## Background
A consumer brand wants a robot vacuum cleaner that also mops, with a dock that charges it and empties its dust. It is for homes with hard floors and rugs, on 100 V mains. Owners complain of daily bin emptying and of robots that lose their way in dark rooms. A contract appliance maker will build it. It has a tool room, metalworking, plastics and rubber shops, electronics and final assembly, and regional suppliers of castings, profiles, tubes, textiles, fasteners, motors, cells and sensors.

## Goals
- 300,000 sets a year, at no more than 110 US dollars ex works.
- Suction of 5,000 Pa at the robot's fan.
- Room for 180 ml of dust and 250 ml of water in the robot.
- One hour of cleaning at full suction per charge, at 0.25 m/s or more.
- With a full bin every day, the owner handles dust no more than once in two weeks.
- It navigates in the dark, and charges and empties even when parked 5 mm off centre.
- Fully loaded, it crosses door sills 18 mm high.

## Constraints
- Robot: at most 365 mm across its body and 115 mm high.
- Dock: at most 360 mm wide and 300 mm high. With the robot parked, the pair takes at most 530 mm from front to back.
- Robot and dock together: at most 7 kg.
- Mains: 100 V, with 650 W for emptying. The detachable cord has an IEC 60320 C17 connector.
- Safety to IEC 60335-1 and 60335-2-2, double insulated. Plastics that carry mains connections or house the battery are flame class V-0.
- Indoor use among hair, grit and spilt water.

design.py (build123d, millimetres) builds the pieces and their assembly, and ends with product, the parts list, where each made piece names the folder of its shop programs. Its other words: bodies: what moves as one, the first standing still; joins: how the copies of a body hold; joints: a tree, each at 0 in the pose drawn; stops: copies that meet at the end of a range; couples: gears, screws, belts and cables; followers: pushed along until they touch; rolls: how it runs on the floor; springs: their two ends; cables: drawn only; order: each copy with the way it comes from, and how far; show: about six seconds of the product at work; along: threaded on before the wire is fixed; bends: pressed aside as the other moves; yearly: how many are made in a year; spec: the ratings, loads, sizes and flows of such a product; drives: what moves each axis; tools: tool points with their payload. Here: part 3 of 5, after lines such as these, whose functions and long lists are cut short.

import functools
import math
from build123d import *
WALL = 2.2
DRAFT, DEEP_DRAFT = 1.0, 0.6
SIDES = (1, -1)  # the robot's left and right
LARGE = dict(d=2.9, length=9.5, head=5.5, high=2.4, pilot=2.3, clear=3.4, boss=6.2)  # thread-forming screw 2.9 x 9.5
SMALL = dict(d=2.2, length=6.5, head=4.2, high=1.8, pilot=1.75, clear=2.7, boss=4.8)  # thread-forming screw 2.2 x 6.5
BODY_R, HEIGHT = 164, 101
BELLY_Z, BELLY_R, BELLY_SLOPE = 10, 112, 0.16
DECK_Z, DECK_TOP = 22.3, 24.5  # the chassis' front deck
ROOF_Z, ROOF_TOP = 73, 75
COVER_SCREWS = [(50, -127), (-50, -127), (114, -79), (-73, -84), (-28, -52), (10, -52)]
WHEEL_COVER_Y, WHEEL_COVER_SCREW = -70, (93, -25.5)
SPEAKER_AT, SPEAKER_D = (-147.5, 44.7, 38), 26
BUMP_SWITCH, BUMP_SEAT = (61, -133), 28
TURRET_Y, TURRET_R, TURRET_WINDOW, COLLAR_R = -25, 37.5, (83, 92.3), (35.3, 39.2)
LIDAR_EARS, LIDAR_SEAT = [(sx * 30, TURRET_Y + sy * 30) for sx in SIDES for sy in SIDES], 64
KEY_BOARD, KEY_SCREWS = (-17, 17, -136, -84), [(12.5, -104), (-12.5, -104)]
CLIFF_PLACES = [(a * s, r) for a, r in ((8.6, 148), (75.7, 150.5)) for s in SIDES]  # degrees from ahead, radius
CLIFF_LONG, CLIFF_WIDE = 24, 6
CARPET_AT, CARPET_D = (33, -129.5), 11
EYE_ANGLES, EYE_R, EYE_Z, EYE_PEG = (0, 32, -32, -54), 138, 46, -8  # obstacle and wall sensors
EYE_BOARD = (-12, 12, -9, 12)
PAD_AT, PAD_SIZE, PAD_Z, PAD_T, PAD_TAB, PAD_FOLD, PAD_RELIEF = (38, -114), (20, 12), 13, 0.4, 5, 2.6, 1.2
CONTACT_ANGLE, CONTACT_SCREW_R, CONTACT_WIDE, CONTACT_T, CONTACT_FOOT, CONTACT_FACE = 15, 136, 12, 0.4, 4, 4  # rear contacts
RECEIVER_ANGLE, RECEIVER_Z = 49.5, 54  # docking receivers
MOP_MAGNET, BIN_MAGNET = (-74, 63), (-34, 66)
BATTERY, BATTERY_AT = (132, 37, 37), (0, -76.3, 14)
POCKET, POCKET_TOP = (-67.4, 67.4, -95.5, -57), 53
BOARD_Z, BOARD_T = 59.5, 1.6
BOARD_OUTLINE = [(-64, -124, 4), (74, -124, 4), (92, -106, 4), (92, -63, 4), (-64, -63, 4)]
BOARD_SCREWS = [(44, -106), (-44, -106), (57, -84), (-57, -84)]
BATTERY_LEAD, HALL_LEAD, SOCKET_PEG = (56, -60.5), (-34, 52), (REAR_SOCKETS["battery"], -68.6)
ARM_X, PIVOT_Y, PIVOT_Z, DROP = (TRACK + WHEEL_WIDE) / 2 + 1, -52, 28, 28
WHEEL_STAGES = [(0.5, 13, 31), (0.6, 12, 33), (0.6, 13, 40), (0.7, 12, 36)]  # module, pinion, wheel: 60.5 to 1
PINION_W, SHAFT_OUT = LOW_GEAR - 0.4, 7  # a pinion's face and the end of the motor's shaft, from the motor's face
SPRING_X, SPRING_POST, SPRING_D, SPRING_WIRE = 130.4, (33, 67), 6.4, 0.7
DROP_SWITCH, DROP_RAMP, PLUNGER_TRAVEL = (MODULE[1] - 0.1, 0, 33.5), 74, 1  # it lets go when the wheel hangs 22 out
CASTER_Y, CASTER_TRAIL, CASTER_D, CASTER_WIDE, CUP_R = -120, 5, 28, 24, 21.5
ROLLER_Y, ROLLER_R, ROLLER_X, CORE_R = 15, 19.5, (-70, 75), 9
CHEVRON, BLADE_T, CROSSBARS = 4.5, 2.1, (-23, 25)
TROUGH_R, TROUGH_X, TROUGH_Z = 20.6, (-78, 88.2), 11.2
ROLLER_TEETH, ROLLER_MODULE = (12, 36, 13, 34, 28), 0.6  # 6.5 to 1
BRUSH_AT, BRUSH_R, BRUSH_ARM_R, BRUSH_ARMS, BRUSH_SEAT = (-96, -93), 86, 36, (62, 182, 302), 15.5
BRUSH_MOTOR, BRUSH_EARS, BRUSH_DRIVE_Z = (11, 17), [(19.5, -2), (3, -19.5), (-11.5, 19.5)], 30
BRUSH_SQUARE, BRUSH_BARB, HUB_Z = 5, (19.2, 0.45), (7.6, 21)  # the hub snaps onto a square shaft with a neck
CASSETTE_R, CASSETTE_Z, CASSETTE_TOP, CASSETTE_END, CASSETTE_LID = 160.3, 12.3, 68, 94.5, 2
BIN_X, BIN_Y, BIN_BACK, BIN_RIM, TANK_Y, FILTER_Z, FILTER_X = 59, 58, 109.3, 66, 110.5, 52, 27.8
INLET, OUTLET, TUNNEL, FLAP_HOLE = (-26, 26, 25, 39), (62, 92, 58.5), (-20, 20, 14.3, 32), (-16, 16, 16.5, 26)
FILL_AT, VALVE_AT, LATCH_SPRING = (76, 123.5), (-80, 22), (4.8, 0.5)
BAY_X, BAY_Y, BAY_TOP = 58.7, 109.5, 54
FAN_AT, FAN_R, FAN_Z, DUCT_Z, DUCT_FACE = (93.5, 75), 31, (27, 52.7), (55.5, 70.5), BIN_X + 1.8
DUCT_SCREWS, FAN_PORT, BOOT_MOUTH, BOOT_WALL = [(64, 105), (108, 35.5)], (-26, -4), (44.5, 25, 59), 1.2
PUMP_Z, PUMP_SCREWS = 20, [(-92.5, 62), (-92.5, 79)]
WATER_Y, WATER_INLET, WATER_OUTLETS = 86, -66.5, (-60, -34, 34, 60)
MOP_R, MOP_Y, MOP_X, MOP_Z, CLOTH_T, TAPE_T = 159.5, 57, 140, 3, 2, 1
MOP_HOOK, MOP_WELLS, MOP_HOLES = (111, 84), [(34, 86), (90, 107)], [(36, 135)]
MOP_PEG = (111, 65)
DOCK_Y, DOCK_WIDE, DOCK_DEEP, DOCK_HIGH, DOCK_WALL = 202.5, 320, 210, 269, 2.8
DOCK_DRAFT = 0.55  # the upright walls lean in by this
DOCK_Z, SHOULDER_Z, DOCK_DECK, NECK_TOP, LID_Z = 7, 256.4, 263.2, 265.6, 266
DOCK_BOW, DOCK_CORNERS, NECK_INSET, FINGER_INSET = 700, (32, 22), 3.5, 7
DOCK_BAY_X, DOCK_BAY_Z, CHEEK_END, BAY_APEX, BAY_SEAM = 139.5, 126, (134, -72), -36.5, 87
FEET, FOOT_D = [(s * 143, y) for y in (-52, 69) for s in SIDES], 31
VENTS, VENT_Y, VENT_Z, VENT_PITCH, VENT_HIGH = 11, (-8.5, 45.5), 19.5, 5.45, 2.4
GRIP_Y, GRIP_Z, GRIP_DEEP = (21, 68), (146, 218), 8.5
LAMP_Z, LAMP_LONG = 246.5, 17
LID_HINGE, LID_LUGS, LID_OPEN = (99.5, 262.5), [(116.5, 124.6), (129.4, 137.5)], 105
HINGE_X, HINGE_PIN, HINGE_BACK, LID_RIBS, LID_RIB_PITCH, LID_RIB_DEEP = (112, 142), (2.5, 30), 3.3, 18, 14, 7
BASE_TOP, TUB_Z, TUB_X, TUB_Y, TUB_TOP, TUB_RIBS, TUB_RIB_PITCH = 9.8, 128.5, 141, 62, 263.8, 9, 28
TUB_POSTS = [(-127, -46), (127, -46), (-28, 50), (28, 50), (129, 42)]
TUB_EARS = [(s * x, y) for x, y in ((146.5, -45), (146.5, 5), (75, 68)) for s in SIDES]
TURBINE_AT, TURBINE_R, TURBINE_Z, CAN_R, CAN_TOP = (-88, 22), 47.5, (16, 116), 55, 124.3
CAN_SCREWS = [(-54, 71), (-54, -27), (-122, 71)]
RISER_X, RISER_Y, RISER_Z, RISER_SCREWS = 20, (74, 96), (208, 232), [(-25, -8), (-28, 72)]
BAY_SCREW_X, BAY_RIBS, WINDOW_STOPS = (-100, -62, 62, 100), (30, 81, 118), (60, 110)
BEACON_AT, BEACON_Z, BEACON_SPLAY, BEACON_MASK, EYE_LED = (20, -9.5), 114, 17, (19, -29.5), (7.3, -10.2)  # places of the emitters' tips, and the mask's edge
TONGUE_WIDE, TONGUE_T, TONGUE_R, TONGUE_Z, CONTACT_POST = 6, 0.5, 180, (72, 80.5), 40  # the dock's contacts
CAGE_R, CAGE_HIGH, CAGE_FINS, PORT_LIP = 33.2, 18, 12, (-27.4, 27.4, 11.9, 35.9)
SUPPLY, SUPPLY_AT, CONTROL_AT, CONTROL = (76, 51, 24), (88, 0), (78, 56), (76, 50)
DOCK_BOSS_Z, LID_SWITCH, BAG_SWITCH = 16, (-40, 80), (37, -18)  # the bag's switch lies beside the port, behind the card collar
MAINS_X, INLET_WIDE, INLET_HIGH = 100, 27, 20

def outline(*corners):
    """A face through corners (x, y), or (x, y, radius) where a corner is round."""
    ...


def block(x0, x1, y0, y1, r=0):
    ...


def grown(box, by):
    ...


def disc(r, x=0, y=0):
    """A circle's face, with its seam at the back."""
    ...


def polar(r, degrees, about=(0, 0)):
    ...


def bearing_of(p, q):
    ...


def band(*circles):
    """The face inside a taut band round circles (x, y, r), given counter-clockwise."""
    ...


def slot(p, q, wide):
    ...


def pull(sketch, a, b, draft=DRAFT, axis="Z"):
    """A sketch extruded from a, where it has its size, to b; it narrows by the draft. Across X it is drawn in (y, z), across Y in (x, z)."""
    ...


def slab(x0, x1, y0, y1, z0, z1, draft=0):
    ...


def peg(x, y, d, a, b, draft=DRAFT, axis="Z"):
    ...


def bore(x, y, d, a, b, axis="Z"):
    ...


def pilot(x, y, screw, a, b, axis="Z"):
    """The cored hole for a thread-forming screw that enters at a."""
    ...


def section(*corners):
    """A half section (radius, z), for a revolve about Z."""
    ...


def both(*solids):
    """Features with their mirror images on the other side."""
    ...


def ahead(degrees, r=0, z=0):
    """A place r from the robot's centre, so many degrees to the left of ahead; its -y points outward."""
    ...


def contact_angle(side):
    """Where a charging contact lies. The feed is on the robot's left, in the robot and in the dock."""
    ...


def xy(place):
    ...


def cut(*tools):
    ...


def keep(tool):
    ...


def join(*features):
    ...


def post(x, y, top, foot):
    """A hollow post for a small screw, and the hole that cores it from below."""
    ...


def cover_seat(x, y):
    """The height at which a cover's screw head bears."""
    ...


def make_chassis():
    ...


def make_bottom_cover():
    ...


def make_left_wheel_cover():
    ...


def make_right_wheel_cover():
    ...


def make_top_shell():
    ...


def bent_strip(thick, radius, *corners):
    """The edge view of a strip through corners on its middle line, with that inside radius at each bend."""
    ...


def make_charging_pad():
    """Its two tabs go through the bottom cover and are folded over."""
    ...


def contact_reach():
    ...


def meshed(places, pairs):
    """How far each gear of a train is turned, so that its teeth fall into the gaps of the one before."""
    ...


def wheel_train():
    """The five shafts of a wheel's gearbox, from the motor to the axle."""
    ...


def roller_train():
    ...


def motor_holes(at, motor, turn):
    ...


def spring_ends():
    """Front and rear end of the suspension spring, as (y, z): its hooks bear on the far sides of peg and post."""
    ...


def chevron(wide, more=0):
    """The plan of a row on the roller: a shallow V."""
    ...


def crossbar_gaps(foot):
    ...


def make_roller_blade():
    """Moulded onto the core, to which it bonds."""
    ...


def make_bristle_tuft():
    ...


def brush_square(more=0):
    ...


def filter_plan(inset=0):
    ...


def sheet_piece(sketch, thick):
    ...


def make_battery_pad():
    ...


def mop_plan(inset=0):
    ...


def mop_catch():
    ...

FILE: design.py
def mop_hook():
    """Ramped both ways: the plate is pushed on and pulled off by hand."""
    (x, y), catch = MOP_HOOK, mop_catch()
    side = outline((y - 1.2, MOP_Z + 1), (y + 0.5, MOP_Z + 1), (y + 0.7, catch), (y + 1.4, catch + 0.7), (y + 1.4, catch + 1), (y + 0.3, catch + 2.9), (y - 0.7, catch + 2.9))
    return pull(side, x - 5, x + 5, 0, "X") & pull(block(x - 4, x + 4, y - 3, y + 3), MOP_Z + 1, 25)


def mop_hook_window():
    """The room of the steel that forms the hook's barb."""
    (x, y), catch = MOP_HOOK, mop_catch()
    return pull(outline((y + 0.5, MOP_Z), (y + 2.6, MOP_Z), (y + 1.8, catch + 0.7), (y + 1.4, catch + 0.7), (y + 0.7, catch), (y + 0.5, MOP_Z + 1)), x - 4.2, x + 4.2, 0, "X")


def make_mop_plate():
    top = MOP_Z + WALL
    with BuildPart() as plate:
        add(pull(mop_plan(), MOP_Z, BELLY_Z - 0.1, 2))
        cut(pull(mop_plan(2), BELLY_Z, top, 2))
        ribs = [slot((x, MOP_Y + 1.2), (x, WATER_Y - 6), 1.5) for x in (20, 55)] + [slot((x, WATER_Y + 6), (x, math.sqrt((MOP_R - 1.2) ** 2 - x * x)), 1.5) for x in (12, 48)]
        run = (WATER_OUTLETS[-1], WATER_Y), MOP_WELLS[1]  # a closed trough leads from each outer outlet to its well
        join(*both(*(pull(rib, top, BELLY_Z) for rib in ribs), pull(slot(*run, 13) - slot(*run, 10.2), top, top + 1.6, 0)))
        join(*both(mop_hook(), peg(*MOP_PEG, 4, top, 16.5, DEEP_DRAFT)), peg(*MOP_MAGNET, 9, top, BELLY_Z - 0.2))
        cut(*both(mop_hook_window(), *(bore(x, y, 9.5, 0, MOP_Z + 1.1) for x, y in MOP_WELLS), *(bore(x, y, 3.6, 0, 9) for x, y in MOP_WELLS), *(bore(x, y, 10, 0, 9) for x, y in MOP_HOLES)))
        cut(bore(*MOP_MAGNET, 6.1, BELLY_Z - 3.2, BELLY_Z))
    return plate.part


def rounded(sketch, r):
    face = sketch.faces()[0]
    return face.fillet_2d(r, face.vertices())


def make_curved_hook_strip():
    return sheet_piece(rounded(disc(MOP_R - 2.5) - disc(MOP_R - 16) & block(5, 170, MOP_Y + 17.5, 170), 2), TAPE_T)


def make_long_hook_strip():
    return sheet_piece(block(3.5, MOP_X - 3, MOP_Y + 2, MOP_Y + 12.5, 2.5), TAPE_T)


def make_short_hook_strip():
    return sheet_piece(block(-40, 40, 96, 108, 2), TAPE_T)


def make_mop_cloth():
    return sheet_piece(mop_plan(-1), CLOTH_T)


# ---------------------------------------------------------------- circuit boards, bare
def bare_board(plan, thick, holes):
    with BuildPart() as board:
        extrude(plan, thick)
        cut(*(bore(x, y, d, 0, thick) for x, y, d in holes))
    return board.part


def control_screws():
    return [(sx * (CONTROL[0] / 2 - 4), sy * (CONTROL[1] / 2 - 4)) for sx in SIDES for sy in SIDES]


def make_main_board():
    return bare_board(outline(*BOARD_OUTLINE), BOARD_T, [(x, y, SMALL["clear"]) for x, y in BOARD_SCREWS] + [(*SOCKET_PEG, 3)])


def make_key_board():
    return bare_board(block(*KEY_BOARD, 2), 1, [(x, y, SMALL["clear"]) for x, y in KEY_SCREWS])


def make_infrared_board():
    return bare_board(block(*EYE_BOARD, 2), BOARD_T, [(0, 0, SMALL["clear"]), (EYE_PEG, 0, 2.1)])


def make_dock_board():
    return bare_board(block(-CONTROL[0] / 2, CONTROL[0] / 2, -CONTROL[1] / 2, CONTROL[1] / 2, 2), BOARD_T, [(x, y, SMALL["clear"]) for x, y in control_screws()])


def make_indicator_board():
    return bare_board(block(-16, 16, -6, 6, 1.5), 1, [(s * 13, 0, 2) for s in SIDES])


# ---------------------------------------------------------------- dock
def dock_plan(inset=0, front=None):
    """The dock's outline at half height: a bowed front, and round corners."""
    front = inset if front is None else front
    x, y, (nose, tail) = DOCK_WIDE / 2 - inset, DOCK_DEEP / 2 - inset, (r - inset for r in DOCK_CORNERS)
    plan = (disc(DOCK_BOW, 0, DOCK_BOW + front - DOCK_DEEP / 2) & block(-x, x, -DOCK_DEEP, y)).faces()[0]
    plan = plan.fillet_2d(max(nose, 12), plan.vertices().filter_by(lambda v: v.Y < 0))
    return plan.fillet_2d(max(tail, 8), plan.vertices().filter_by(lambda v: v.Y > y - 0.1))


def dock_lean(z):
    """How far the wall stands inside that outline at a height."""
    return (z - (DOCK_Z + SHOULDER_Z) / 2) * math.tan(math.radians(DOCK_DRAFT))


@functools.cache
def dock_body(inset=0, top=SHOULDER_Z):
    return pull(dock_plan(dock_lean(DOCK_Z) + inset), DOCK_Z, top, DOCK_DRAFT)


def neck_plan(inset=0):
    lean = dock_lean(SHOULDER_Z)
    return dock_plan(lean + NECK_INSET + inset, lean + FINGER_INSET + inset)


def tub_plan(inset=0):
    plan = (disc(DOCK_BOW, 0, DOCK_BOW + 13.5 + inset - DOCK_DEEP / 2) & block(inset - TUB_X, TUB_X - inset, -DOCK_DEEP, TUB_Y - inset)).faces()[0]
    return plan.fillet_2d(18 - inset, plan.vertices())


@functools.cache
def dock_room():
    return dock_body(DOCK_WALL, SHOULDER_Z - DOCK_WALL) + pull(neck_plan(2.4), SHOULDER_Z - 4, DOCK_DECK - DOCK_WALL)


def vent_slots():
    return [slot((VENT_Y[0] + VENT_HIGH / 2, z), (VENT_Y[1] - VENT_HIGH / 2, z), VENT_HIGH) for z in (VENT_Z + k * VENT_PITCH for k in range(VENTS))]


def grip_plan(inset=0):
    return block(*grown((*GRIP_Y, *GRIP_Z), -inset), 7 - inset)


def lamp_plan(more=0):
    return slot((1 - LAMP_LONG / 2, LAMP_Z), (LAMP_LONG / 2 - 1, LAMP_Z), 2 + 2 * more)


def bay_mouth():
    return outline((-DOCK_BAY_X - 0.7, 0), (DOCK_BAY_X + 0.7, 0), (DOCK_BAY_X - 0.7, DOCK_BAY_Z, 1), (0.7 - DOCK_BAY_X, DOCK_BAY_Z, 1))


def mouse_hole(wide, high):
    return band((0, DOCK_Z + high - wide / 2, wide / 2), (0, -wide, wide / 2 + 0.4))


def hinge_bore(to):
    return bore(*LID_HINGE, HINGE_PIN[0] - 0.02, HINGE_X[0], to, "X")


def make_dock_shell():
    hy, back = LID_HINGE[0], LID_HINGE[0] + HINGE_BACK
    with BuildPart() as shell:
        add(dock_body())
        fillet(shell.edges().group_by(Axis.Z)[-1], 0.8)
        add(pull(neck_plan(), SHOULDER_Z, NECK_TOP))
        cut(pull(lamp_plan(0.1), -107, -99, 0, "Y"))
        cut(pull(neck_plan(2), NECK_TOP, DOCK_DECK, 5), dock_room())
        # The hinge: a block on each side of each of the lid's lugs. The open lid lies flat on their backs
        knuckle = outline((hy - 6.8, SHOULDER_Z - 2), (back + 0.07, SHOULDER_Z - 2), (back - 0.05, NECK_TOP, 3.1), (hy - 7, NECK_TOP), (hy - 7.1, DOCK_DECK - 1))
        join(*both(pull(knuckle, *HINGE_X, 0, "X")))
        for l0, l1 in LID_LUGS:
            cut(*both(pull(block(l0 - 0.3, l1 + 0.3, hy - 4.8, 110), SHOULDER_Z, NECK_TOP + 1, -DRAFT), slab(l0 - 0.3, l1 + 0.3, hy - 8, hy, DOCK_DECK, NECK_TOP + 1)))
        cut(*both(hinge_bore(160)))
        cut(pull(tub_plan(-0.3), DOCK_DECK - 4, NECK_TOP, 0), Pos(*LID_SWITCH) * slab(-3, 3, -6.5, 6.5, DOCK_DECK - 4, NECK_TOP), *(bore(x, y, LARGE["clear"], DOCK_DECK - 4, NECK_TOP) for x, y in TUB_EARS))
        # Bay, exhaust, side grip, mains inlet and cord notches
        cut(pull(bay_mouth(), -120, -80, 0, "Y"), *(pull(vent, -150, -165, -DRAFT, "X") for vent in vent_slots()), pull(grip_plan(-0.15), 150, 165, 0, "X"))
        x, z = INLET_WIDE / 2 + 0.2, BASE_TOP + INLET_HIGH + 0.2
        cut(Pos(MAINS_X) * pull(outline((-x - 0.4, 0), (x + 0.4, 0), (x, z), (-x, z)), 98, 110, 0, "Y"))
        cut(*both(Pos(138, 83) * Rot(0, 0, -50) * pull(mouse_hole(8, 10), 15, 28, 0, "Y")))
    return shell.part


def make_side_grip():
    """A sunk pocket in the dock's side, with a window onto the bag's tub."""
    face = DOCK_WIDE / 2 - dock_lean(sum(GRIP_Z) / 2)
    rings = lambda rows: [Plane.YZ.offset(x).location * plan for x, plan in rows]
    floor = lambda more: block(*grown((GRIP_Y[0] + 9, GRIP_Y[1] - 8, GRIP_Z[0] + 13, GRIP_Z[1] - 12), more), 2 + more)
    with BuildPart() as grip:
        loft(rings([(face - DOCK_WALL, grip_plan()), (face - GRIP_DEEP - 1.6, floor(2.5))]), ruled=True)
        add(pull(grip_plan(), face - DOCK_WALL - 1, face + 1, 0, "X") & dock_body())
        add(pull(grip_plan(-3), face - DOCK_WALL - 1.8, face, 0, "X") & dock_body(DOCK_WALL))
        loft(rings([(face + 1, grip_plan(0.5)), (face - GRIP_DEEP, floor(0))]), ruled=True, mode=Mode.SUBTRACT)
        cut(pull(floor(0), face - 14, face - GRIP_DEEP, 0, "X"))
    return grip.part


def grip_pane_x():
    return DOCK_WIDE / 2 - dock_lean(sum(GRIP_Z) / 2) - GRIP_DEEP - 1.6


def make_grip_window():
    return sheet_piece(block(GRIP_Y[0] + 6.5, GRIP_Y[1] - 5.5, GRIP_Z[0] + 10.5, GRIP_Z[1] - 9.5, 4), 1)


def lamp_back():
    """Where the indicator's board stands."""
    return dock_lean(LAMP_Z) - DOCK_DEEP / 2 + DOCK_WALL + 5.4


def make_light_guide():
    inside = lamp_back() - 5.4
    bow = lambda y: bore(0, y + DOCK_BOW, 2 * DOCK_BOW, LAMP_Z - 5, LAMP_Z + 5)
    with BuildPart() as guide:
        add(pull(lamp_plan(), inside + 1, inside - 4, 0, "Y") & bow(inside - DOCK_WALL + 0.05))
        add(pull(block(-16, 16, LAMP_Z - 4, LAMP_Z + 4, 1.5), inside - 1, inside + 1.5, 0, "Y") & bow(inside + 0.08))
        join(*both(peg(13, LAMP_Z, 3.6, inside + 1, lamp_back(), DRAFT, "Y"), bore(13, LAMP_Z, 1.8, lamp_back() - 1, lamp_back() + 1.6, "Y")))
    return guide.part


def lid_bevels():
    """The lid's tail is bevelled where it meets the hinge's blocks."""
    start, edges = (LID_HINGE[0] + 0.1, LID_Z), [HINGE_X[0] - 0.4, *(x for lug in LID_LUGS for x in lug), HINGE_X[1] + 0.4]
    bevel = outline(start, (start[0] + 6, LID_Z), polar(6, LID_OPEN - 90, start))
    return both(*(pull(bevel, a, b, 0, "X") for a, b in zip(edges[::2], edges[1::2])))


def make_dock_lid():
    hy, hz = LID_HINGE
    with BuildPart() as lid:
        add(pull(dock_plan(0.8), LID_Z, DOCK_HIGH))
        fillet(lid.edges().group_by(Axis.Z)[-1], 0.9)
        # A skirt enters the tub, and ribs bear the suction
        add(pull(tub_plan(4.5) - tub_plan(6.3), LID_Z, LID_Z - LID_RIB_DEEP))
        ribs = [Pos((k - (LID_RIBS - 1) / 2) * LID_RIB_PITCH) * block(-0.8, 0.8, -100, 100) for k in range(LID_RIBS)] + [block(-150, 150, -15.8, -14.2)]
        join(*(pull(rib & tub_plan(5.4), LID_Z, LID_Z - LID_RIB_DEEP) for rib in ribs))
        cut(*lid_bevels())
        lug = outline((hy - 2.9, hz - 2.9, 2.8), (hy + 2.9, hz - 2.9, 2.8), (hy + 3, LID_Z), (hy - 3, LID_Z))
        gusset = outline((hy - 26, LID_Z), (hy - 26, LID_Z - 0.6), (hy - 8, LID_Z - 2.5), (hy - 2, LID_Z - 2.5), (hy - 2, LID_Z))
        for l0, l1 in LID_LUGS:
            join(*both(pull(lug, l0 - 1, l1 + 1, 0, "X") & pull(block(l0, l1, 90, 110), LID_Z, 255), *(pull(gusset, x, x + 1.8, 0, "X") for x in (l0 + 0.1, l1 - 1.9))))
        cut(*both(bore(hy, hz, HINGE_PIN[0] + 0.2, *HINGE_X, "X")))
    return lid.part


def make_lid_seal():
    return sheet_piece(tub_plan(-1) - tub_plan(4), 3)


def bay_disc(more=0):
    """The hollow that the robot's back stands in."""
    x, y = CHEEK_END
    r = (x * x + (BAY_APEX - y) ** 2) / (2 * (BAY_APEX - y))
    return disc(r + more, 0, BAY_APEX - r)


def bay_y(x, more=0):
    sag = BAY_APEX - CHEEK_END[1]
    r = (CHEEK_END[0] ** 2 + sag * sag) / (2 * sag)
    return BAY_APEX - r + math.sqrt((r + more) ** 2 - x * x)


def bay_screws():
    return [(x, bay_y(x, 8)) for x in BAY_SCREW_X]


def tongue_seat(side):
    """The screw of a charging contact of the dock; its -y points to the middle of the parked robot."""
    return Pos(0, -DOCK_Y) * ahead(contact_angle(side), TONGUE_R, CONTACT_POST) * Rot(0, 0, 180)


def dock_posts():
    return [post(*xy(tongue_seat(s)), CONTACT_POST, BASE_TOP - 1) for s in SIDES]


def supply_screws():
    return [(SUPPLY_AT[0] + sx * 31.75, SUPPLY_AT[1] + sy * 19.05) for sx in SIDES for sy in SIDES]  # a 2 x 3 inch open-frame supply


def low_bosses():
    return supply_screws() + [(CONTROL_AT[0] + x, CONTROL_AT[1] + y) for x, y in control_screws()]


def foot_sockets():
    return [peg(x, y, 20, DOCK_Z, DOCK_Z + 5) for x, y in FEET]


def tub_post_cores():
    return [peg(x, y, 5, TUB_Z - 9, DOCK_Z, -DEEP_DRAFT * 1.5) for x, y in TUB_POSTS]


def make_dock_base():
    inset, (cx, cy) = dock_lean(DOCK_Z) + DOCK_WALL + 0.3, CHEEK_END
    plan = dock_plan(inset) - (bay_disc() & block(-cx, cx, -150, 0)) - outline((-cx, cy), (-DOCK_BAY_X - 1, -95), (-DOCK_BAY_X, -120), (DOCK_BAY_X, -120), (DOCK_BAY_X + 1, -95), (cx, cy))
    cheek = outline((cx - 0.6, cy), (DOCK_BAY_X + 0.2, -92), (DOCK_BAY_X + 4, -92), (cx + 3.4, cy))
    with BuildPart() as base:
        extrude(Pos(0, 0, DOCK_Z) * plan, BASE_TOP - DOCK_Z)
        add(pull(dock_plan(inset) - dock_plan(inset + 2.2) & block(-170, 170, -70, 120), BASE_TOP, 16))
        join(*both(pull(cheek, DOCK_Z, DOCK_BAY_Z - 2.2, DOCK_DRAFT) & dock_body(DOCK_WALL + 0.2)))
        join(*(peg(x, y, 24.4, BASE_TOP - 1, DOCK_Z + 7.2) for x, y in FEET), *(peg(x, y, 9.4, TUB_Z, BASE_TOP - 1, -DEEP_DRAFT * 1.5) for x, y in TUB_POSTS))
        join(*(solid for solid, _ in dock_posts()), *(peg(x, y, SMALL["boss"] + 0.6, BASE_TOP - 1, DOCK_BOSS_Z) for x, y in low_bosses()))
        join(*(peg(x, y, LARGE["boss"] + 0.4, BASE_TOP - 1, DOCK_BOSS_Z) for x, y in CAN_SCREWS + bay_screws()), *(peg(x, y, LARGE["boss"] + 0.4, BASE_TOP - 1, TUNNEL[2] + 2) for x, y in RISER_SCREWS))
        add(pull(disc(19.2, *TURBINE_AT) - disc(17, *TURBINE_AT), BASE_TOP, 20))
        join(*(pull(block(-RISER_X + 2, RISER_X, y - 0.9, y + 0.9), BASE_TOP, TUNNEL[2] - 0.1) for y in (-20, 20, 60)))
        join(*(pull(block(x0, x1, y - 0.9, y + 0.9), BASE_TOP, 13.5) for x0, x1, y in ((-26, 44, 5), (-26, 34, 30), (-120, 80, 94))))
        cut(Pos(MAINS_X) * slab(-INLET_WIDE / 2 - 2.5, INLET_WIDE / 2 + 2.5, 96, 110, BASE_TOP, 20), *foot_sockets(), *tub_post_cores(), *(hole for _, holes in dock_posts() for hole in holes))
        cut(*(pilot(x, y, LARGE, TUB_Z, TUB_Z - 9.5) for x, y in TUB_POSTS), *(pilot(x, y, SMALL, DOCK_BOSS_Z, BASE_TOP) for x, y in low_bosses()))
        cut(*(pilot(x, y, LARGE, DOCK_BOSS_Z, DOCK_Z + 1.3) for x, y in CAN_SCREWS + bay_screws()), *(pilot(x, y, LARGE, TUNNEL[2] + 2, DOCK_Z + 1.3) for x, y in RISER_SCREWS))
    return base.part


def make_dock_foot():
    with BuildPart() as foot:
        revolve(section((0, 0), (FOOT_D / 2 - 0.3, 0, 0.8), (FOOT_D / 2, DOCK_Z), (10.35, DOCK_Z), (10.25, DOCK_Z + 4.6), (7, DOCK_Z + 4.6), (6.6, 4), (0, 4)), Axis.Z)
    return foot.part


def bay_band(z0, z1, root):
    """A curved wall along the bay."""
    x = CHEEK_END[0] + 2
    return pull(bay_disc(root) - bay_disc() & block(-x, x, CHEEK_END[1] + 0.2, 0), z0, z1, DOCK_DRAFT)


def port_notch():
    x0, x1, _, z1 = grown(TUNNEL, 2.9)
    return outline((x0 - 0.4, 0), (x1 + 0.4, 0), (x1, z1, 3), (x0, z1, 3))


def contact_window(side, to):
    x = xy(ahead(contact_angle(side), DOCK_Y + BAY_APEX + 3.5))[0]
    return pull(block(x - 5.4, x + 5.4, TONGUE_Z[0] - 2, TONGUE_Z[1] + 1.2, 1), -42, to, -DRAFT, "Y")


def make_bay_wall():
    with BuildPart() as wall:
        add(bay_band(BASE_TOP, BAY_SEAM, 3.6))
        join(*(pull(slot((x, y), (x * 0.98, y - 4.4), 7.4), DOCK_BOSS_Z, DOCK_BOSS_Z + 2.4, 0) - pull(bay_disc(2), 0, 30, 0) for x, y in bay_screws()))
        # Ribs stiffen the wall, and rise behind the window's glued edge
        ribs = [pull(block(x - 1.4, x + 1.4, bay_y(x, 1.5), bay_y(x) + 12), BASE_TOP, BAY_SEAM + 10, DOCK_DRAFT) - pull(bay_disc(3.2), BAY_SEAM, BAY_SEAM + 11, 0) for x in BAY_RIBS]
        join(*both(*ribs))
        cut(pull(port_notch(), -45, -25, 0, "Y"), *(bore(x, y, LARGE["clear"], 10, 20) for x, y in bay_screws()))
        cut(*(contact_window(s, -25) for s in SIDES))
    return wall.part


def make_beacon_window():
    """The bay's upper wall, clear to infrared, and its ceiling."""
    x, top = CHEEK_END[0] + 2, DOCK_BAY_Z
    ceiling = bay_disc(3.4) & block(-DOCK_BAY_X - 1, DOCK_BAY_X + 1, -150, 0) & dock_plan(DOCK_WALL + 0.3)
    with BuildPart() as window:
        add(pull(bay_disc(3.4) - bay_disc(0.9) & block(-x, x, CHEEK_END[1] + 0.2, 0), top - 2, BAY_SEAM, DOCK_DRAFT))
        add(pull(ceiling, top - 2, top + 0.3, 0))
    return window.part


def tongue_path():
    """The middle line of a dock contact, as (y, z) from its screw: foot, upright, arm and the flat face that meets the robot."""
    back, face, (low, high) = -4.5, CONTACT_SCREW_R + contact_reach() + CONTACT_T - 0.3 + TONGUE_T / 2 - TONGUE_R, (z - CONTACT_POST for z in TONGUE_Z)
    return (3.5, TONGUE_T / 2), (back, TONGUE_T / 2), (back, high), (face, high), (face, low)


def make_dock_contact():
    """A leaf on a post; its tongue reaches through the bay's wall"""
    w = TONGUE_WIDE / 2
    with BuildPart() as leaf:
        add(pull(bent_strip(TONGUE_T, 3 * TONGUE_T, *tongue_path()), -w, w, 0, "X"))
        cut(bore(0, 0, SMALL["clear"], -1, 1))
    return leaf.part


def tub_room():
    return pull(tub_plan(2.4), TUB_TOP, TUB_Z + 2.5, DOCK_DRAFT)


def tub_ear(x, y):
    seat = DOCK_DECK - DOCK_WALL
    root = (math.copysign(TUB_X - 2, x), y) if abs(x) > TUB_X else (x, TUB_Y - 2)
    return pull(slot((x, y), root, 7), seat, seat - 2.4, 0) + peg(x, y, LARGE["boss"], seat, seat - 9)


def bag_port(more=0):
    return block(*grown((2 - RISER_X, RISER_X - 2, RISER_Z[0] + 2, RISER_Z[1] - 2), more), 2 + more)


def beacon_seats():
    """The two beacons hang under the tub, and shine through the bay's window. Each is turned outward, and a mask
    before them keeps each one's code to its own side: the robot backs in along the line where the two meet."""
    return [Pos(s * BEACON_AT[0], BEACON_AT[1], BEACON_Z) * Rot(0, 0, s * BEACON_SPLAY) * Rot(0, 180, 0) * Pos(-EYE_LED[0], -EYE_LED[1]) for s in SIDES]


def tub_ribs():
    """Upright ribs inside the front and the sides; under suction their tops bear on the lid's skirt."""
    front = lambda x: tub_plan().bounding_box().min.Y + DOCK_BOW - math.sqrt(DOCK_BOW ** 2 - x * x)
    plans = [block(x - 1.8, x + 1.8, front(x) - 5, front(x) + 12) for x in ((k - TUB_RIBS // 2) * TUB_RIB_PITCH for k in range(TUB_RIBS))]
    plans += [block(*sorted((s * (TUB_X - 12), s * (TUB_X + 5))), y - 1.8, y + 1.8) for s in SIDES for y in (-22, 16)]
    room = pull(tub_plan(1), TUB_TOP, TUB_Z, DOCK_DRAFT) - pull(tub_plan(4.1), LID_Z - LID_RIB_DEEP - 0.5, TUB_TOP, -DRAFT)
    return [pull(plan, TUB_Z + 2.5, LID_Z - 3.5, DOCK_DRAFT) & room for plan in plans]


def bag_switch_hole(to):
    x, z = BAG_SWITCH[0], BAG_SWITCH[1] + sum(RISER_Z) / 2
    return pull(block(x - 3, x + 3, z - 6.5, z + 6.5), TUB_Y - 5, to, 0, "Y")


def make_bag_tub():
    floor, (mx, my) = TUB_Z + 2.5, TURBINE_AT
    with BuildPart() as tub:
        add(pull(tub_plan(), TUB_TOP, TUB_Z, DOCK_DRAFT))
        join(*(tub_ear(x, y) for x, y in TUB_EARS))
        cut(tub_room())
        # Ribs hold the bag off the floor and stiffen the rear wall; a ring takes the filter's cage, over a grid
        join(*(pull(block(x - 0.9, x + 0.9, -74, 52), floor, floor + 7) for x in (-36, -12, 12, 50, 78, 106)), pull(disc(CAGE_R + 2, mx, my) - disc(CAGE_R, mx, my), floor, floor + 5))
        join(*(pull(block(x - 0.9, x + 0.9, -66, -22), floor, floor + 7) for x in (mx - 13, mx + 13)), *tub_ribs())
        join(*both(*(pull(block(x - 1.7, x + 1.7, TUB_Y - 10.5, TUB_Y + 5), floor, TUB_TOP - 18, DOCK_DRAFT) & pull(tub_plan(1), TUB_TOP, TUB_Z, DOCK_DRAFT) for x in (60, 112))))
        # Underneath: the beacons' mask and posts, and stops behind the top of the bay's window
        half, y = BEACON_MASK
        join(pull(block(-half, half, y - 1.1, y + 1.1), TUB_Z, BEACON_Z - 10), *both(*(peg(x, bay_y(x, 5.6), 4.2, TUB_Z, DOCK_BAY_Z - 7) for x in WINDOW_STOPS)))
        for place in beacon_seats():
            join(place * peg(0, 0, SMALL["boss"], 0, BEACON_Z - TUB_Z, -DRAFT), place * peg(EYE_PEG, 0, 3, 0, BEACON_Z - TUB_Z, -DRAFT), place * bore(EYE_PEG, 0, 1.9, 0, 2))
            cut(place * pilot(0, 0, SMALL, 0, BEACON_Z - TUB_Z))
        with Locations((mx, my, TUB_Z)):
            for r, count in ((8, 6), (16, 12), (24, 18)):
                with PolarLocations(r, count):
                    Cylinder(3, 5.2, mode=Mode.SUBTRACT)
        cut(bag_switch_hole(TUB_Y + 2), pull(bag_port(), TUB_Y - 5, TUB_Y + 2, 0, "Y"), *(bore(x, y, LARGE["clear"], TUB_Z, floor) for x, y in TUB_POSTS))
        cut(*(pilot(x, y, LARGE, DOCK_DECK - DOCK_WALL, DOCK_DECK - DOCK_WALL - 7.6) for x, y in TUB_EARS))
    return tub.part


def tub_wall_y(z, inside=True):
    return TUB_Y - 2.4 * inside - (TUB_TOP - z) * math.tan(math.radians(DOCK_DRAFT))


def on_tub_wall(inside=True):
    """The middle of the bag's port; local y is square to the wall."""
    z = sum(RISER_Z) / 2
    return Pos(0, tub_wall_y(z, inside), z) * Rot(-DOCK_DRAFT, 0, 0)


def make_bag_holder():
    """Two rails and a sill, for the bag's card collar."""
    with BuildPart() as holder:
        add(pull(block(-43.5, 43.5, -32, 30, 2), 0, -6.2, DRAFT, "Y"))
        cut(pull(block(-41, 41, -29.5, 40, 1), 0, -4, DRAFT, "Y"), pull(block(-34, 34, -25, 40, 3), 0, -10, 0, "Y"))
    return holder.part


def riser_plan(inset=0):
    """The dust duct from the side: back under the tub, up, and forward into the bag."""
    (y0, y1), (z0, z1), (_, _, low, high), i = RISER_Y, RISER_Z, TUNNEL, inset
    mouth, end = BAY_APEX + 1 - 2 * bool(inset), tub_wall_y(sum(RISER_Z) / 2, False) + 2.1 - 2 * bool(inset)
    return outline((mouth, low + i), (y1 - i, low + i, 28 - i), (y1 - i, z1 - i, 26 - i), (end, z1 - i), (end, z0 + i), (y0 + i, z0 + i, 4 + i), (y0 + i, high - i, 8 + i), (mouth, high - i))


def riser_room():
    return pull(riser_plan(2), RISER_X - 2, 2 - RISER_X, DEEP_DRAFT, "X")


def make_dust_duct():
    seat = TUNNEL[2] + 2
    with BuildPart() as duct:
        add(pull(riser_plan(), RISER_X - 2, -RISER_X, DEEP_DRAFT, "X"))
        cut(riser_room())
        join(*(pull(block(y - 5, y + 5, seat, seat + 2.4), 1 - RISER_X, x - 4, DEEP_DRAFT, "X") for x, y in RISER_SCREWS))
        cut(*(pull(band((x, y, 1.7), (x - 8, y, 1.9)), 10, 25, 0) for x, y in RISER_SCREWS))
    return duct.part


def make_duct_cover():
    with BuildPart() as cover:
        add(pull(riser_plan(), RISER_X - 2, RISER_X, 0, "X"))
        join(*(pull(block(y, y + 1.3, 60, 190), RISER_X - 2, RISER_X - 3.6, 0, "X") for y in (RISER_Y[0] + 2.15, RISER_Y[1] - 3.45)))
    return cover.part


def parked_back():
    return bore(0, -DOCK_Y, 2 * CASSETTE_R - 4, -30, 80)


def make_port_seal():
    """A sleeve on the duct's mouth. Its thin lip has the curve of the robot's back, which bends it by 1.5; it covers the tunnel with the robot 6 off centre."""
    root, tip = BAY_APEX, BAY_APEX - 10
    rings = lambda rows: [Plane.XZ.offset(-y).location * block(*grown(plan, more), r) for y, plan, more, r in rows]
    with BuildPart() as seal:
        loft(rings([(root + 8, TUNNEL, 2, 3), (root, TUNNEL, 2, 3), (tip, PORT_LIP, 0, 3)]), ruled=True)
        loft(rings([(root + 8, TUNNEL, -0.15, 0.6), (root + 0.8, TUNNEL, -0.15, 0.6), (root - 0.5, TUNNEL, 1, 2), (tip, PORT_LIP, -1, 2)]), ruled=True, mode=Mode.SUBTRACT)
        cut(parked_back())
    return seal.part


def make_riser_seal():
    return sheet_piece(Pos(0, -sum(RISER_Z) / 2) * (bag_port(4) - bag_port()), 3)


def can_room():
    x, y = TURBINE_AT
    return peg(x, y, 2 * CAN_R - 5, BASE_TOP, CAN_TOP - 2.5, DEEP_DRAFT) + pull(block(-160, x, VENT_Y[0] - 1, VENT_Y[1] + 1), BASE_TOP, 77, DEEP_DRAFT)


def can_body():
    """A drum round the motor, and the tunnel from it to the vents."""
    x, y = TURBINE_AT
    return peg(x, y, 2 * CAN_R, BASE_TOP, CAN_TOP, DEEP_DRAFT) + pull(block(-155.4, x, VENT_Y[0] - 3.5, VENT_Y[1] + 3.5), BASE_TOP, 79.5, DEEP_DRAFT)


def can_ears():
    return [slot(at, polar(CAN_R - 2, bearing_of(TURBINE_AT, at), TURBINE_AT), 7.4) for at in CAN_SCREWS]


def make_motor_housing():
    x, y = TURBINE_AT
    with BuildPart() as can:
        add(can_body())
        join(*(pull(ear, DOCK_BOSS_Z, DOCK_BOSS_Z + 2.4, 0) for ear in can_ears()))
        cut(can_room(), bore(x, y, 56, CAN_TOP - 4, CAN_TOP), *(bore(*at, LARGE["clear"], 10, 20) for at in CAN_SCREWS))
        cut(Pos(x, y) * Rot(0, 0, -90) * pull(mouse_hole(7, 11), 45, 60, 0, "Y"))
    return can.part


def make_lower_motor_cup():
    with BuildPart() as cup:
        revolve(section((6, BASE_TOP), (17.05, BASE_TOP), (17.15, 24), (12, 24), (12, TURBINE_Z[0]), (6, TURBINE_Z[0])), Axis.Z)
    return cup.part


def make_upper_motor_cup():
    top, rim = CAN_TOP - 2.4, TURBINE_Z[1]
    with BuildPart() as cup:
        revolve(section((28, top), (30, top), (31.5, top + 0.7), (33, top), (CAN_R - 3.6, top), (CAN_R - 3.5, rim - 10), (TURBINE_R, rim - 10), (TURBINE_R, rim), (28, rim)), Axis.Z)
    return cup.part


def make_motor_seal():
    return sheet_piece(disc(37) - disc(29), 6)


def make_motor_filter():
    return sheet_piece(disc(CAGE_R - 1.7), 6)


def make_filter_cage():
    """It holds the motor's filter, and its fins keep the bag off it; air comes in between them from all sides."""
    r = CAGE_R + 0.15
    with BuildPart() as cage:
        revolve(section((r - 0.105, 0), (r, 6), (r - 0.05, 8), (r - 1.95, 8), (r - 2, 6), (r - 1.9, 0)), Axis.Z)
        add(pull(disc(7) - disc(5), 6, CAGE_HIGH))
        with PolarLocations(0, CAGE_FINS):
            add(pull(block(6, r - 0.2, -0.9, 0.9), 6, CAGE_HIGH))
    return cage.part


def make_exhaust_foam():
    return sheet_piece(block(VENT_Y[0] - 1, VENT_Y[1] + 1, BASE_TOP, 77.3, 1), 6)


# ---------------------------------------------------------------- bought parts
def pan_screw(d, length, head, high, point):
    with BuildPart() as screw:
        revolve(section((0, -length), (0.1 * d if point > 1 else 0.38 * d, -length), (d / 2, point - length), (d / 2, 0), (head / 2, 0), (head / 2, 0.55 * high), (0.33 * head, high), (0, high)), Axis.Z)
        cut(*(Rot(0, 0, a) * pull(outline((-0.27 * head, high), (0.27 * head, high), (0.1 * head, 0.3 * high), (-0.1 * head, 0.3 * high)), -0.1 * d, 0.1 * d, 0, "Y") for a in (0, 90)))
    return screw.part


def tapping_screw(size):
    return pan_screw(size["d"], size["length"], size["head"], size["high"], 0.8 * size["d"])


def dowel(d, length):
    with BuildPart() as pin:
        Cylinder(d / 2, length, align=(Align.CENTER, Align.CENTER, Align.MIN))
        chamfer(pin.edges().filter_by(GeomType.CIRCLE), d / 10)
    return pin.part


def ring(inside, outside, high):
    return sheet_piece(disc(outside / 2) - disc(inside / 2), high)


def make_stem_clip():
    with BuildPart() as clip:
        extrude(disc(3.5) - disc(1.6), 0.6)
        cut(pull(outline((-1.35, 0), (1.35, 0), (1.6, -4), (-1.6, -4)), 0, 1, 0))
    return clip.part


def can_motor(motor, sensor_board):
    """A brushed motor's can; z = 0 is its face, and the shaft points to +z."""
    r, long = motor["d"] / 2, motor["long"]
    with BuildPart() as can:
        revolve(section((0, 1.6), (motor["boss"] / 2, 1.6), (motor["boss"] / 2, 0), (r, 0, 0.8), (r, -long, 0.5), (3.2, -long), (3.2, -long - 1.5), (0, -long - 1.5)), Axis.Z)
        join(*(slab(x - 0.3, x + 0.3, -1.2, 1.2, -long - 2, -long) for x in (2.5 - r, r - 2.5)))
        if sensor_board:
            join(bore(0, 0, motor["d"] - 1, -long - 2.5, -long - 1.5), *(Rot(0, 0, a) * slab(7.2, 8.7, -2, 2, -long - 6, -long - 2) for a in (45, 135)), slab(-6, 6, -11, -7.5, -long - 7, -long - 2))
        cut(bore(0, 0, motor["shaft"] + 0.06, -long - 3, 2), *(bore(x, y, motor["thread"], -motor["tapped"], 0) for x, y in motor_holes((0, 0), motor, 0)))
    return can.part


def motor_shaft(motor, magnet):
    with BuildPart() as shaft:
        add(bore(0, 0, motor["shaft"], -motor["long"] - (6 if magnet else 1), SHAFT_OUT))
        if magnet:
            add(bore(0, 0, 13, -motor["long"] - 6, -motor["long"] - 3))
    return shaft.part


def make_brush_gearmotor():
    """z = 0 is the underside of its case."""
    with BuildPart() as unit:
        add(pull(band((0, 0, 14), (*BRUSH_MOTOR, 13)), 0, 11, 0))
        join(*(pull(slot(at, (at[0] * 0.6, at[1] * 0.6), 6), 0, 1.6, 0) for at in BRUSH_EARS), bore(*BRUSH_MOTOR, 24, 11, 36), bore(*BRUSH_MOTOR, 6, 36, 37.5))
        add(bore(0, 0, 14, BRUSH_SEAT + 1 - BRUSH_DRIVE_Z, 0))
        cut(bore(0, 0, 7.1, -20, 7), bore(0, 0, 10.5, -20, HUB_Z[1] + 0.6 - BRUSH_DRIVE_Z), *(bore(*at, SMALL["clear"], 0, 2) for at in BRUSH_EARS))
    return unit.part


def make_brush_shaft():
    (low, high), (neck, deep) = HUB_Z, BRUSH_BARB
    with BuildPart() as shaft:
        join(bore(0, 0, 7, high, BRUSH_DRIVE_Z + 6.9), pull(brush_square(), low + 1, neck, 0), pull(brush_square(-deep), neck, high, 0))
        join(Solid.make_loft([Pos(0, 0, z) * brush_square(more).outer_wire() for z, more in ((neck, 0), (neck + deep, -deep))], ruled=True))
    return shaft.part

def make_bristle_row():
    x0, x1 = ROLLER_X
    with BuildPart() as row:
        add(pull(chevron(2.4), 8.4, 20, 0))
        keep(bore(0, 0, 2 * ROLLER_R, x0, x1, "X"))
        cut(*crossbar_gaps(12), *(slab(x - 0.4, x + 0.4, -12, 12, 13, 25) for x in range(x0 + 6, x1 - 3, 4) if min(abs(x - bar) for bar in CROSSBARS) > 4))
    return row.part


def make_lidar():
    """Base, bearing post, motor and belt; the head turns about z."""
    seat, motor = LIDAR_SEAT, (0, 46)
    with BuildPart() as base:
        join(bore(0, 0, 68, seat - 7, seat + 3), pull(band((0, 0, 20), (*motor, 13)), seat - 2, seat + 3, 0), bore(*motor, 24, seat - 14, seat), bore(0, 0, 20, seat, seat + 10))
        join(*(pull(slot((x, y - TURRET_Y), (x * 0.6, (y - TURRET_Y) * 0.6), 7), seat - 1.6, seat, 0) for x, y in LIDAR_EARS), bore(*motor, 9, seat, seat + 7.5))
        add(pull(band((0, 0, 30.4), (*motor, 5.6)) - band((0, 0, 29.2), (*motor, 4.4)), seat + 5, seat + 6.2, 0))
        cut(*(bore(x, y - TURRET_Y, SMALL["clear"], seat - 2, seat) for x, y in LIDAR_EARS))
    return base.part


def make_lidar_head():
    seat, eye = LIDAR_SEAT, sum(TURRET_WINDOW) / 2
    with BuildPart() as head:
        revolve(section((10.05, seat + 3.4), (31, seat + 3.4), (31, seat + 4.8), (29.1, seat + 4.8), (29.1, seat + 6.4), (32, seat + 6.4), (31.6, HEIGHT - 4, 2), (0, HEIGHT - 4), (0, seat + 10.05), (10.05, seat + 10.05)), Axis.Z)
        cut(bore(-11, eye, 7.5, -40, -25, "Y"), bore(13, eye, 8.5, -40, -24, "Y"))
    return head.part


def make_fan():
    z0, z1 = FAN_Z
    with BuildPart() as fan:
        revolve(section((0, z0 - 5), (13, z0 - 5), (13, z0), (FAN_R, z0, 1), (FAN_R, z1, 3), (15, z1), (15, z1 + 2), (0, z1 + 2)), Axis.Z)
        add(pull(block(*FAN_PORT, z0 + 3, z1 - 3, 3), 0, 35, 0, "X"))
        cut(bore(0, 0, 2 * FAN_R - 4, z0 + 6, z1 - 3), bore(0, 0, 26, z1 - 4, z1 + 3), pull(block(FAN_PORT[0] + 1.6, FAN_PORT[1] - 1.6, z0 + 6, z1 - 4.6, 1.5), 0, 36, 0, "X"), bore(0, 0, 3.06, z0 - 3, z0 + 7))
    return fan.part


def impeller(r, z, high, shaft, foot):
    """A disc with backward-leaning blades on its shaft."""
    with BuildPart() as rotor:
        join(bore(0, 0, 2 * r, z, z + 1.5), bore(0, 0, shaft, foot, z + 1), peg(0, 0, 0.4 * r, z + 1, z + high / 2, 15))
        with PolarLocations(0, 9):
            add(pull(slot((0.42 * r, 0), polar(r - 0.8, 42), 1), z + 1, z + high, 0))
    return rotor.part


def make_fan_impeller():
    return impeller(24, FAN_Z[0] + 7, 14, 3, FAN_Z[0] - 2.9)


def make_dock_motor():
    """A through-flow universal motor: fan case on top, the stator stack and brush frame below."""
    z0, z1 = TURBINE_Z
    with BuildPart() as motor:
        revolve(section((0, z0), (12, z0), (12, z0 + 12), (26, z0 + 14), (26, z0 + 30), (34, z0 + 30), (34, z1 - 30), (TURBINE_R, z1 - 28), (TURBINE_R, z1), (0, z1)), Axis.Z)
        join(bore(0, z0 + 22, 12, -38, 38, "X"))
        cut(bore(0, 0, 2 * TURBINE_R - 3, z1 - 24, z1 - 1.5), bore(0, 0, 36, z1 - 2, z1), bore(0, 0, 8.06, z0 + 3, z1 - 20), *(bore(*polar(40.5, a), 9, z1 - 32, z1 - 20) for a in range(0, 360, 30)))
    return motor.part


def make_dock_impeller():
    return impeller(42, TURBINE_Z[1] - 16, 12, 8, TURBINE_Z[0] + 3.1)


def make_battery():
    long, wide, high = BATTERY
    with BuildPart() as pack:
        add(pull(block(-wide / 2, wide / 2, 0, high, 9.2), -long / 2, long / 2, 0, "X"))
        cut(*(bore(y, z, 5, -long / 2 - 1, long / 2 + 1, "X") for y, z in ((-wide / 2 - 1.5, high / 2), (wide / 2 + 1.5, high / 2))))
        add(Pos(BATTERY_LEAD[0], BATTERY_LEAD[1] - BATTERY_AT[1]) * slab(-5, 5, -2, 2, high - 7, high))  # its socket
    return pack.part


def make_cliff_sensor():
    """Snaps into the deck; z = 0 is the deck's top."""
    x, y, under = CLIFF_LONG / 2, CLIFF_WIDE / 2, DECK_Z - DECK_TOP
    with BuildPart() as sensor:
        join(pull(block(-x, x, -y, y, 1), -5, 8, 0), pull(block(-x - 1.2, x + 1.2, -y + 0.5, y - 0.5), 0, 1.2, 0))
        join(*both(pull(outline((x - 1, under), (x + 0.5, under), (x + 0.5, under - 0.4), (x - 1, under - 2.5)), -1.5, 1.5, 0, "Y")))
        cut(*both(slab(1, x - 2, -y + 1.2, y - 1.2, -5, -4.5)))
    return sensor.part


def make_carpet_sensor():
    with BuildPart() as sensor:
        revolve(section((0, -9), (CARPET_D / 2, -9, 0.8), (CARPET_D / 2, 0), (CARPET_D / 2 + 1.5, 0), (CARPET_D / 2 + 1.5, 1.5), (3, 1.5), (3, 5), (0, 5)), Axis.Z)
    return sensor.part


def make_bumper_switch():
    """A slotted light barrier with a screw tab behind; z = 0 is the deck's top."""
    with BuildPart() as switch:
        join(slab(-6, 6, -4.5, 2.5, 0, 9.5), pull(slot((0, 2), (0, 7), 5.6), 3.5, 5.1, 0))
        cut(slab(-1.6, 1.6, -5, 0.5, -1, 10), bore(0, 7, SMALL["clear"], 3, 6))
    return switch.part


def microswitch(panel):
    """Snaps into a 6 x 13 hole in a panel below z = 0."""
    with BuildPart() as switch:
        join(slab(-2.9, 2.9, -6.4, 6.4, -panel - 1.2, 5), slab(-2.9, 2.9, -7.6, 7.6, 0, 1))
        cut(bore(0, 0, 2.5, -panel - 2, 3), bore(0, 0, 3.7, 1 - PLUNGER_TRAVEL, 2.5))
        join(*(pull(outline((s * 6, -panel), (s * 7, -panel), (s * 6, -panel - 1.2)), -1.5, 1.5, 0, "X") for s in SIDES))
        join(*(slab(-0.5, 0.5, y - 0.3, y + 0.3, 5, 7.5) for y in (-5, 5)))
    return switch.part


def plunger(reach, pointed=False):
    """Pressed in; its tip is at -reach. A pointed one is worked from the side."""
    tip = [(0.2, -reach), (1.2, PLUNGER_TRAVEL - reach)] if pointed else [(1.2, -reach, 1.1)]
    with BuildPart() as pin:
        revolve(section((0, -reach), *tip, (1.2, 1), (1.8, 1), (1.8, 2), (0, 2)), Axis.Z)
    return pin.part


def make_small_sensor():
    """A Hall sensor or an infrared receiver in a moulded case."""
    with BuildPart() as sensor:
        extrude(block(-3.5, 3.5, -1.5, 1.5, 0.5), 5)
    return sensor.part


def make_speaker():
    with BuildPart() as speaker:
        revolve(section((0, 0.6), (SPEAKER_D / 2 - 1, 0), (SPEAKER_D / 2 + 1, 0), (SPEAKER_D / 2 + 1, 2), (7, 3.2), (7, 5), (0, 5)), Axis.Z)
    return speaker.part


def make_pump():
    x, z = VALVE_AT
    with BuildPart() as pump:
        join(pull(block(x - 7.5, x + 7.5, 76, 91, 2), PUMP_Z - 2, PUMP_Z + 13, 0), bore(x, PUMP_Z + 6, 14, 55, 76, "Y"), bore(x, z, 3.2, 90, 96, "Y"), bore(x, WATER_Y, 3.2, PUMP_Z + 12, PUMP_Z + 18))
        join(*(pull(slot(at, (x - 2, at[1]), 6), PUMP_Z, PUMP_Z + 1.6, 0) for at in PUMP_SCREWS))
        cut(bore(x, z, 1.8, WATER_Y - 1, 97, "Y"), bore(x, WATER_Y, 1.8, z - 1, PUMP_Z + 19), *(bore(*at, SMALL["clear"], 10, 30) for at in PUMP_SCREWS))
    return pump.part


def make_feed_hose():
    x, z = VALVE_AT
    r, top = (WATER_INLET - x) / 2, PUMP_Z + 19
    with BuildPart() as hose:
        with BuildLine(Plane.XZ.offset(-WATER_Y)):
            Line((x, PUMP_Z + 13.5), (x, top))
            ThreePointArc((x, top), (x + r, top + r), (WATER_INLET, top))
            Line((WATER_INLET, top), (WATER_INLET, 14))
        sweep(Pos(x, WATER_Y, PUMP_Z + 13.5) * (disc(2.5) - disc(1.5)))
    return hose.part


def make_check_valve():
    with BuildPart() as valve:
        revolve(section((1.85, 0), (5.5, 0), (5.5, 0.8), (4.65, 0.8), (4.65, 3.2), (5, 3.2), (4.2, 6), (4.2, 10), (1.2, 10), (1.2, 5), (1.85, 5)), Axis.Z)
    return valve.part


def make_filter():
    """One pack, about its own middle."""
    plan = filter_plan(2.6).bounding_box()
    x, y = plan.max.X - FILTER_X, plan.size.Y / 2
    with BuildPart() as pleats:
        add(pull(block(-x, x, -y, y, 0.8), FILTER_Z + 1.2, FILTER_Z + 8, 0))
        cut(*(pull(outline((x, FILTER_Z + 2.4), (x + 1.6, FILTER_Z + 8), (x - 1.6, FILTER_Z + 8)), 2 - y, y - 2, 0, "Y") for x in range(-22, 23, 4)))
    return pleats.part


def make_dust_bag():
    """It lies on the tub's ribs and over the filter's cage, slack at 4 litres; the collar's foam ring is drawn as squeezed on the rear wall"""
    def fleece(inset):
        body = pull(tub_plan(12.5 + inset), TUB_Z + 9.5 + inset, LID_Z - 8 - inset, 0)
        return body - bore(*TURBINE_AT, 2 * (CAGE_R + 9 + inset), TUB_Z, TUB_Z + 2.5 + CAGE_HIGH + inset)

    with BuildPart() as bag:
        add(fleece(0))
        add(on_tub_wall() * pull(block(-24, 24, -16, 16, 4), -12, -3, 0, "Y"))
        add(on_tub_wall() * pull(block(-39.8, 39.8, -29.4, 34, 3), -3.95, -2, 0, "Y"))
        add(on_tub_wall() * pull(block(-25, 25, -17, 17, 5), -2, 0, 0, "Y"))
        cut(fleece(0.6), pull(bag_port(), 45, TUB_Y, 0, "Y"))
    return bag.part


def make_power_supply():
    long, wide, high = SUPPLY
    with BuildPart() as supply:
        extrude(block(-long / 2, long / 2, -wide / 2, wide / 2, 1), BOARD_T)
        join(slab(-9, 13, -12, 12, 1, high), bore(-20, 8, 16, 1, high - 2), bore(22, -7, 10, 1, 17), bore(22, 6, 10, 1, 17), slab(-26, -14, -18, -6, 1, 16), slab(-36, -30, -6, 6, 1, 11), slab(30, 36, -8, 8, 1, 11))
        cut(*(bore(x - SUPPLY_AT[0], y - SUPPLY_AT[1], 3, 0, 2) for x, y in supply_screws()))
    return supply.part


def make_mains_inlet():
    """IEC 60320 C18; its groove slides into the shell's notch. y = 0 is the shell's face."""
    x, z = INLET_WIDE / 2, INLET_HIGH
    with BuildPart() as inlet:
        join(slab(-x, x, -18, 0.1, 0, z), slab(-x - 2, x + 2, 0.1, 1.6, 0, z + 2), slab(-x - 2, x + 2, -4.6, -3.2, 0, z + 2))
        cut(pull(outline((-12.25, 1.8, 1), (12.25, 1.8, 1), (12.25, 13), (7.2, 18.1), (-7.2, 18.1), (-12.25, 13)), -15.4, 2, 0, "Y"))
        join(*both(slab(6, 8, -16, -3.4, 6, 10)))
    return inlet.part


# ---------------------------------------------------------------- places
FLIP, ALONG_X, ALONG_Y = Rot(180, 0, 0), Rot(0, 90, 0), Rot(-90, 0, 0)
DOCK, ROLLER, TURRET, CASTER = Pos(0, DOCK_Y), Pos(0, ROLLER_Y, ROLLER_R), Pos(0, TURRET_Y), Pos(0, CASTER_Y)
TURBINE, BRUSH = DOCK * Pos(*TURBINE_AT), Pos(*BRUSH_AT) * Rot(0, 0, BRUSH_ARMS[0])
WHEEL_PAIRS = [(wheel, pinion) for _, pinion, wheel in WHEEL_STAGES[::-1]]
ROLLER_PAIRS = [(ROLLER_TEETH[4], ROLLER_TEETH[3]), (ROLLER_TEETH[3], ROLLER_TEETH[2]), (ROLLER_TEETH[1], ROLLER_TEETH[0])]
WHEEL_TURNS, ROLLER_TURNS = meshed(wheel_train()[::-1], WHEEL_PAIRS)[::-1], meshed(roller_train()[::-1], ROLLER_PAIRS)[::-1]
DROP_SEATS = [Pos(s * DROP_SWITCH[0], *DROP_SWITCH[1:]) * Rot(0, s * 90, 0) for s in SIDES]
LID_SEAT, BAG_SEAT = DOCK * Pos(*LID_SWITCH, DOCK_DECK - DOCK_WALL) * FLIP, DOCK * on_tub_wall(False) * Pos(BAG_SWITCH[0], 0, BAG_SWITCH[1]) * ALONG_Y
WHEEL_MOTOR_TURN, ROLLER_MOTOR_TURN = 40, 90


def arm_frame(side):
    return Plane((side * ARM_X, PIVOT_Y, PIVOT_Z), x_dir=(0, 1, 0), z_dir=(1, 0, 0)).location


def in_arm(side, at=(0, 0), out=0, turn=0):
    """A place in a wheel's arm; its z points outboard."""
    return arm_frame(side) * Pos(*at, side * out) * Rot(0, 0, turn) * Rot(0 if side > 0 else 180, 0, 0)


def on_shaft(side, k, out=0):
    return in_arm(side, wheel_train()[k], out, WHEEL_TURNS[k])


def in_case(at=(0, 0), out=0, turn=0):
    """A place in the roller's gear case; its z points outboard."""
    return Plane((TROUGH_X[0], ROLLER_Y, ROLLER_R), x_dir=(0, -1, 0), z_dir=(-1, 0, 0)).location * Pos(*at, out) * Rot(0, 0, turn)


def on_roller_shaft(k, out=0):
    return in_case(roller_train()[k], out, ROLLER_TURNS[k])


def across_x(x):
    """Stands a flat piece, drawn in (y, z), across X."""
    return Plane.YZ.offset(x).location


def mirrored(points):
    return [(s * x, y) for s in SIDES for x, y in points]


def spring_place(side):
    (y0, z0), (y1, z1) = spring_ends()
    return Plane((side * SPRING_X, y0, z0), x_dir=(1, 0, 0), z_dir=(0, y1 - y0, z1 - z0)).location


def eye_places():
    return [ahead(a, EYE_R, EYE_Z) for a in EYE_ANGLES]


def beacon_places():
    return [DOCK * seat for seat in beacon_seats()]


def receiver_place(side):
    start, end = (108.6, BAY_Y - 1.6), polar(154.5, 90 - RECEIVER_ANGLE - 3.5)
    return Pos(side * (start[0] + 2 * end[0]) / 3, (start[1] + 2 * end[1]) / 3, RECEIVER_Z) * Rot(0, 0, side * bearing_of(start, end))


def cover_screws():
    return COVER_SCREWS + mirrored([WHEEL_COVER_SCREW])


if __name__ == "__main__":
    large, small, sensor, magnet = tapping_screw(LARGE), tapping_screw(SMALL), make_small_sensor(), dowel(6, 3)
    gear_pin, infrared_board, tuft = dowel(2, 16), make_infrared_board(), make_bristle_tuft()
    bristle_row, blade, curved_strip, long_strip = make_bristle_row(), make_roller_blade(), make_curved_hook_strip(), make_long_hook_strip()
    tape_top, lid_top, deck_under = Pos(0, 0, MOP_Z) * Rot(0, 180, 0), CASSETTE_TOP + CASSETTE_LID, DOCK_DECK - DOCK_WALL

    def at_each(piece, places):
        return [place * piece for place in places]

    assembly = Compound(children=[
        Location() * make_chassis(),  # Chassis-1
        Location() * make_bottom_cover(),  # Bottom cover-1
        Location() * make_left_wheel_cover(),  # Left wheel cover-1
        Location() * make_right_wheel_cover(),  # Right wheel cover-1
        *[Pos(x, y, cover_seat(x, y)) * FLIP * large for x, y in cover_screws()],  # Cover screw
        *at_each(make_charging_pad(), [Pos(x, y, PAD_Z) for x, y in mirrored([PAD_AT])]),  # Charging pad
        Pos(*BATTERY_AT) * make_battery(),  # Battery-1
        *at_each(make_battery_pad(), [Pos(*BATTERY_AT[:2], z) for z in (BELLY_Z + 2, POCKET_TOP - 3)]),  # Battery pad
        Pos(0, 0, BOARD_Z) * make_main_board(),  # Main board-1
        *[Pos(x, y, BOARD_Z + BOARD_T) * small for x, y in BOARD_SCREWS],  # Main board screw
        *[place * infrared_board for place in eye_places() + beacon_places()],  # Infrared board
        *[place * Pos(0, 0, BOARD_T) * small for place in eye_places() + beacon_places()],  # Infrared board screw
        *at_each(make_cliff_sensor(), [ahead(a, r, DECK_TOP) for a, r in CLIFF_PLACES]),  # Cliff sensor
        Pos(*CARPET_AT, DECK_TOP) * make_carpet_sensor(),  # Carpet sensor-1
        *at_each(make_bumper_switch(), [Pos(x, y, DECK_TOP) for x, y in mirrored([BUMP_SWITCH])]),  # Bumper sensor
        *[Pos(x, y + 7, DECK_TOP + 5.1) * small for x, y in mirrored([BUMP_SWITCH])],  # Bumper sensor screw
        *[receiver_place(s) * sensor for s in SIDES],  # Docking receiver
        Pos(*MOP_MAGNET, BELLY_Z + WALL) * sensor,  # Hall sensor-1
        Pos(BIN_MAGNET[0], BIN_MAGNET[1] - 2.5, ROOF_TOP + 1.5) * ALONG_Y * sensor,  # Hall sensor-2
        Location() * make_top_shell(),  # Top shell-1
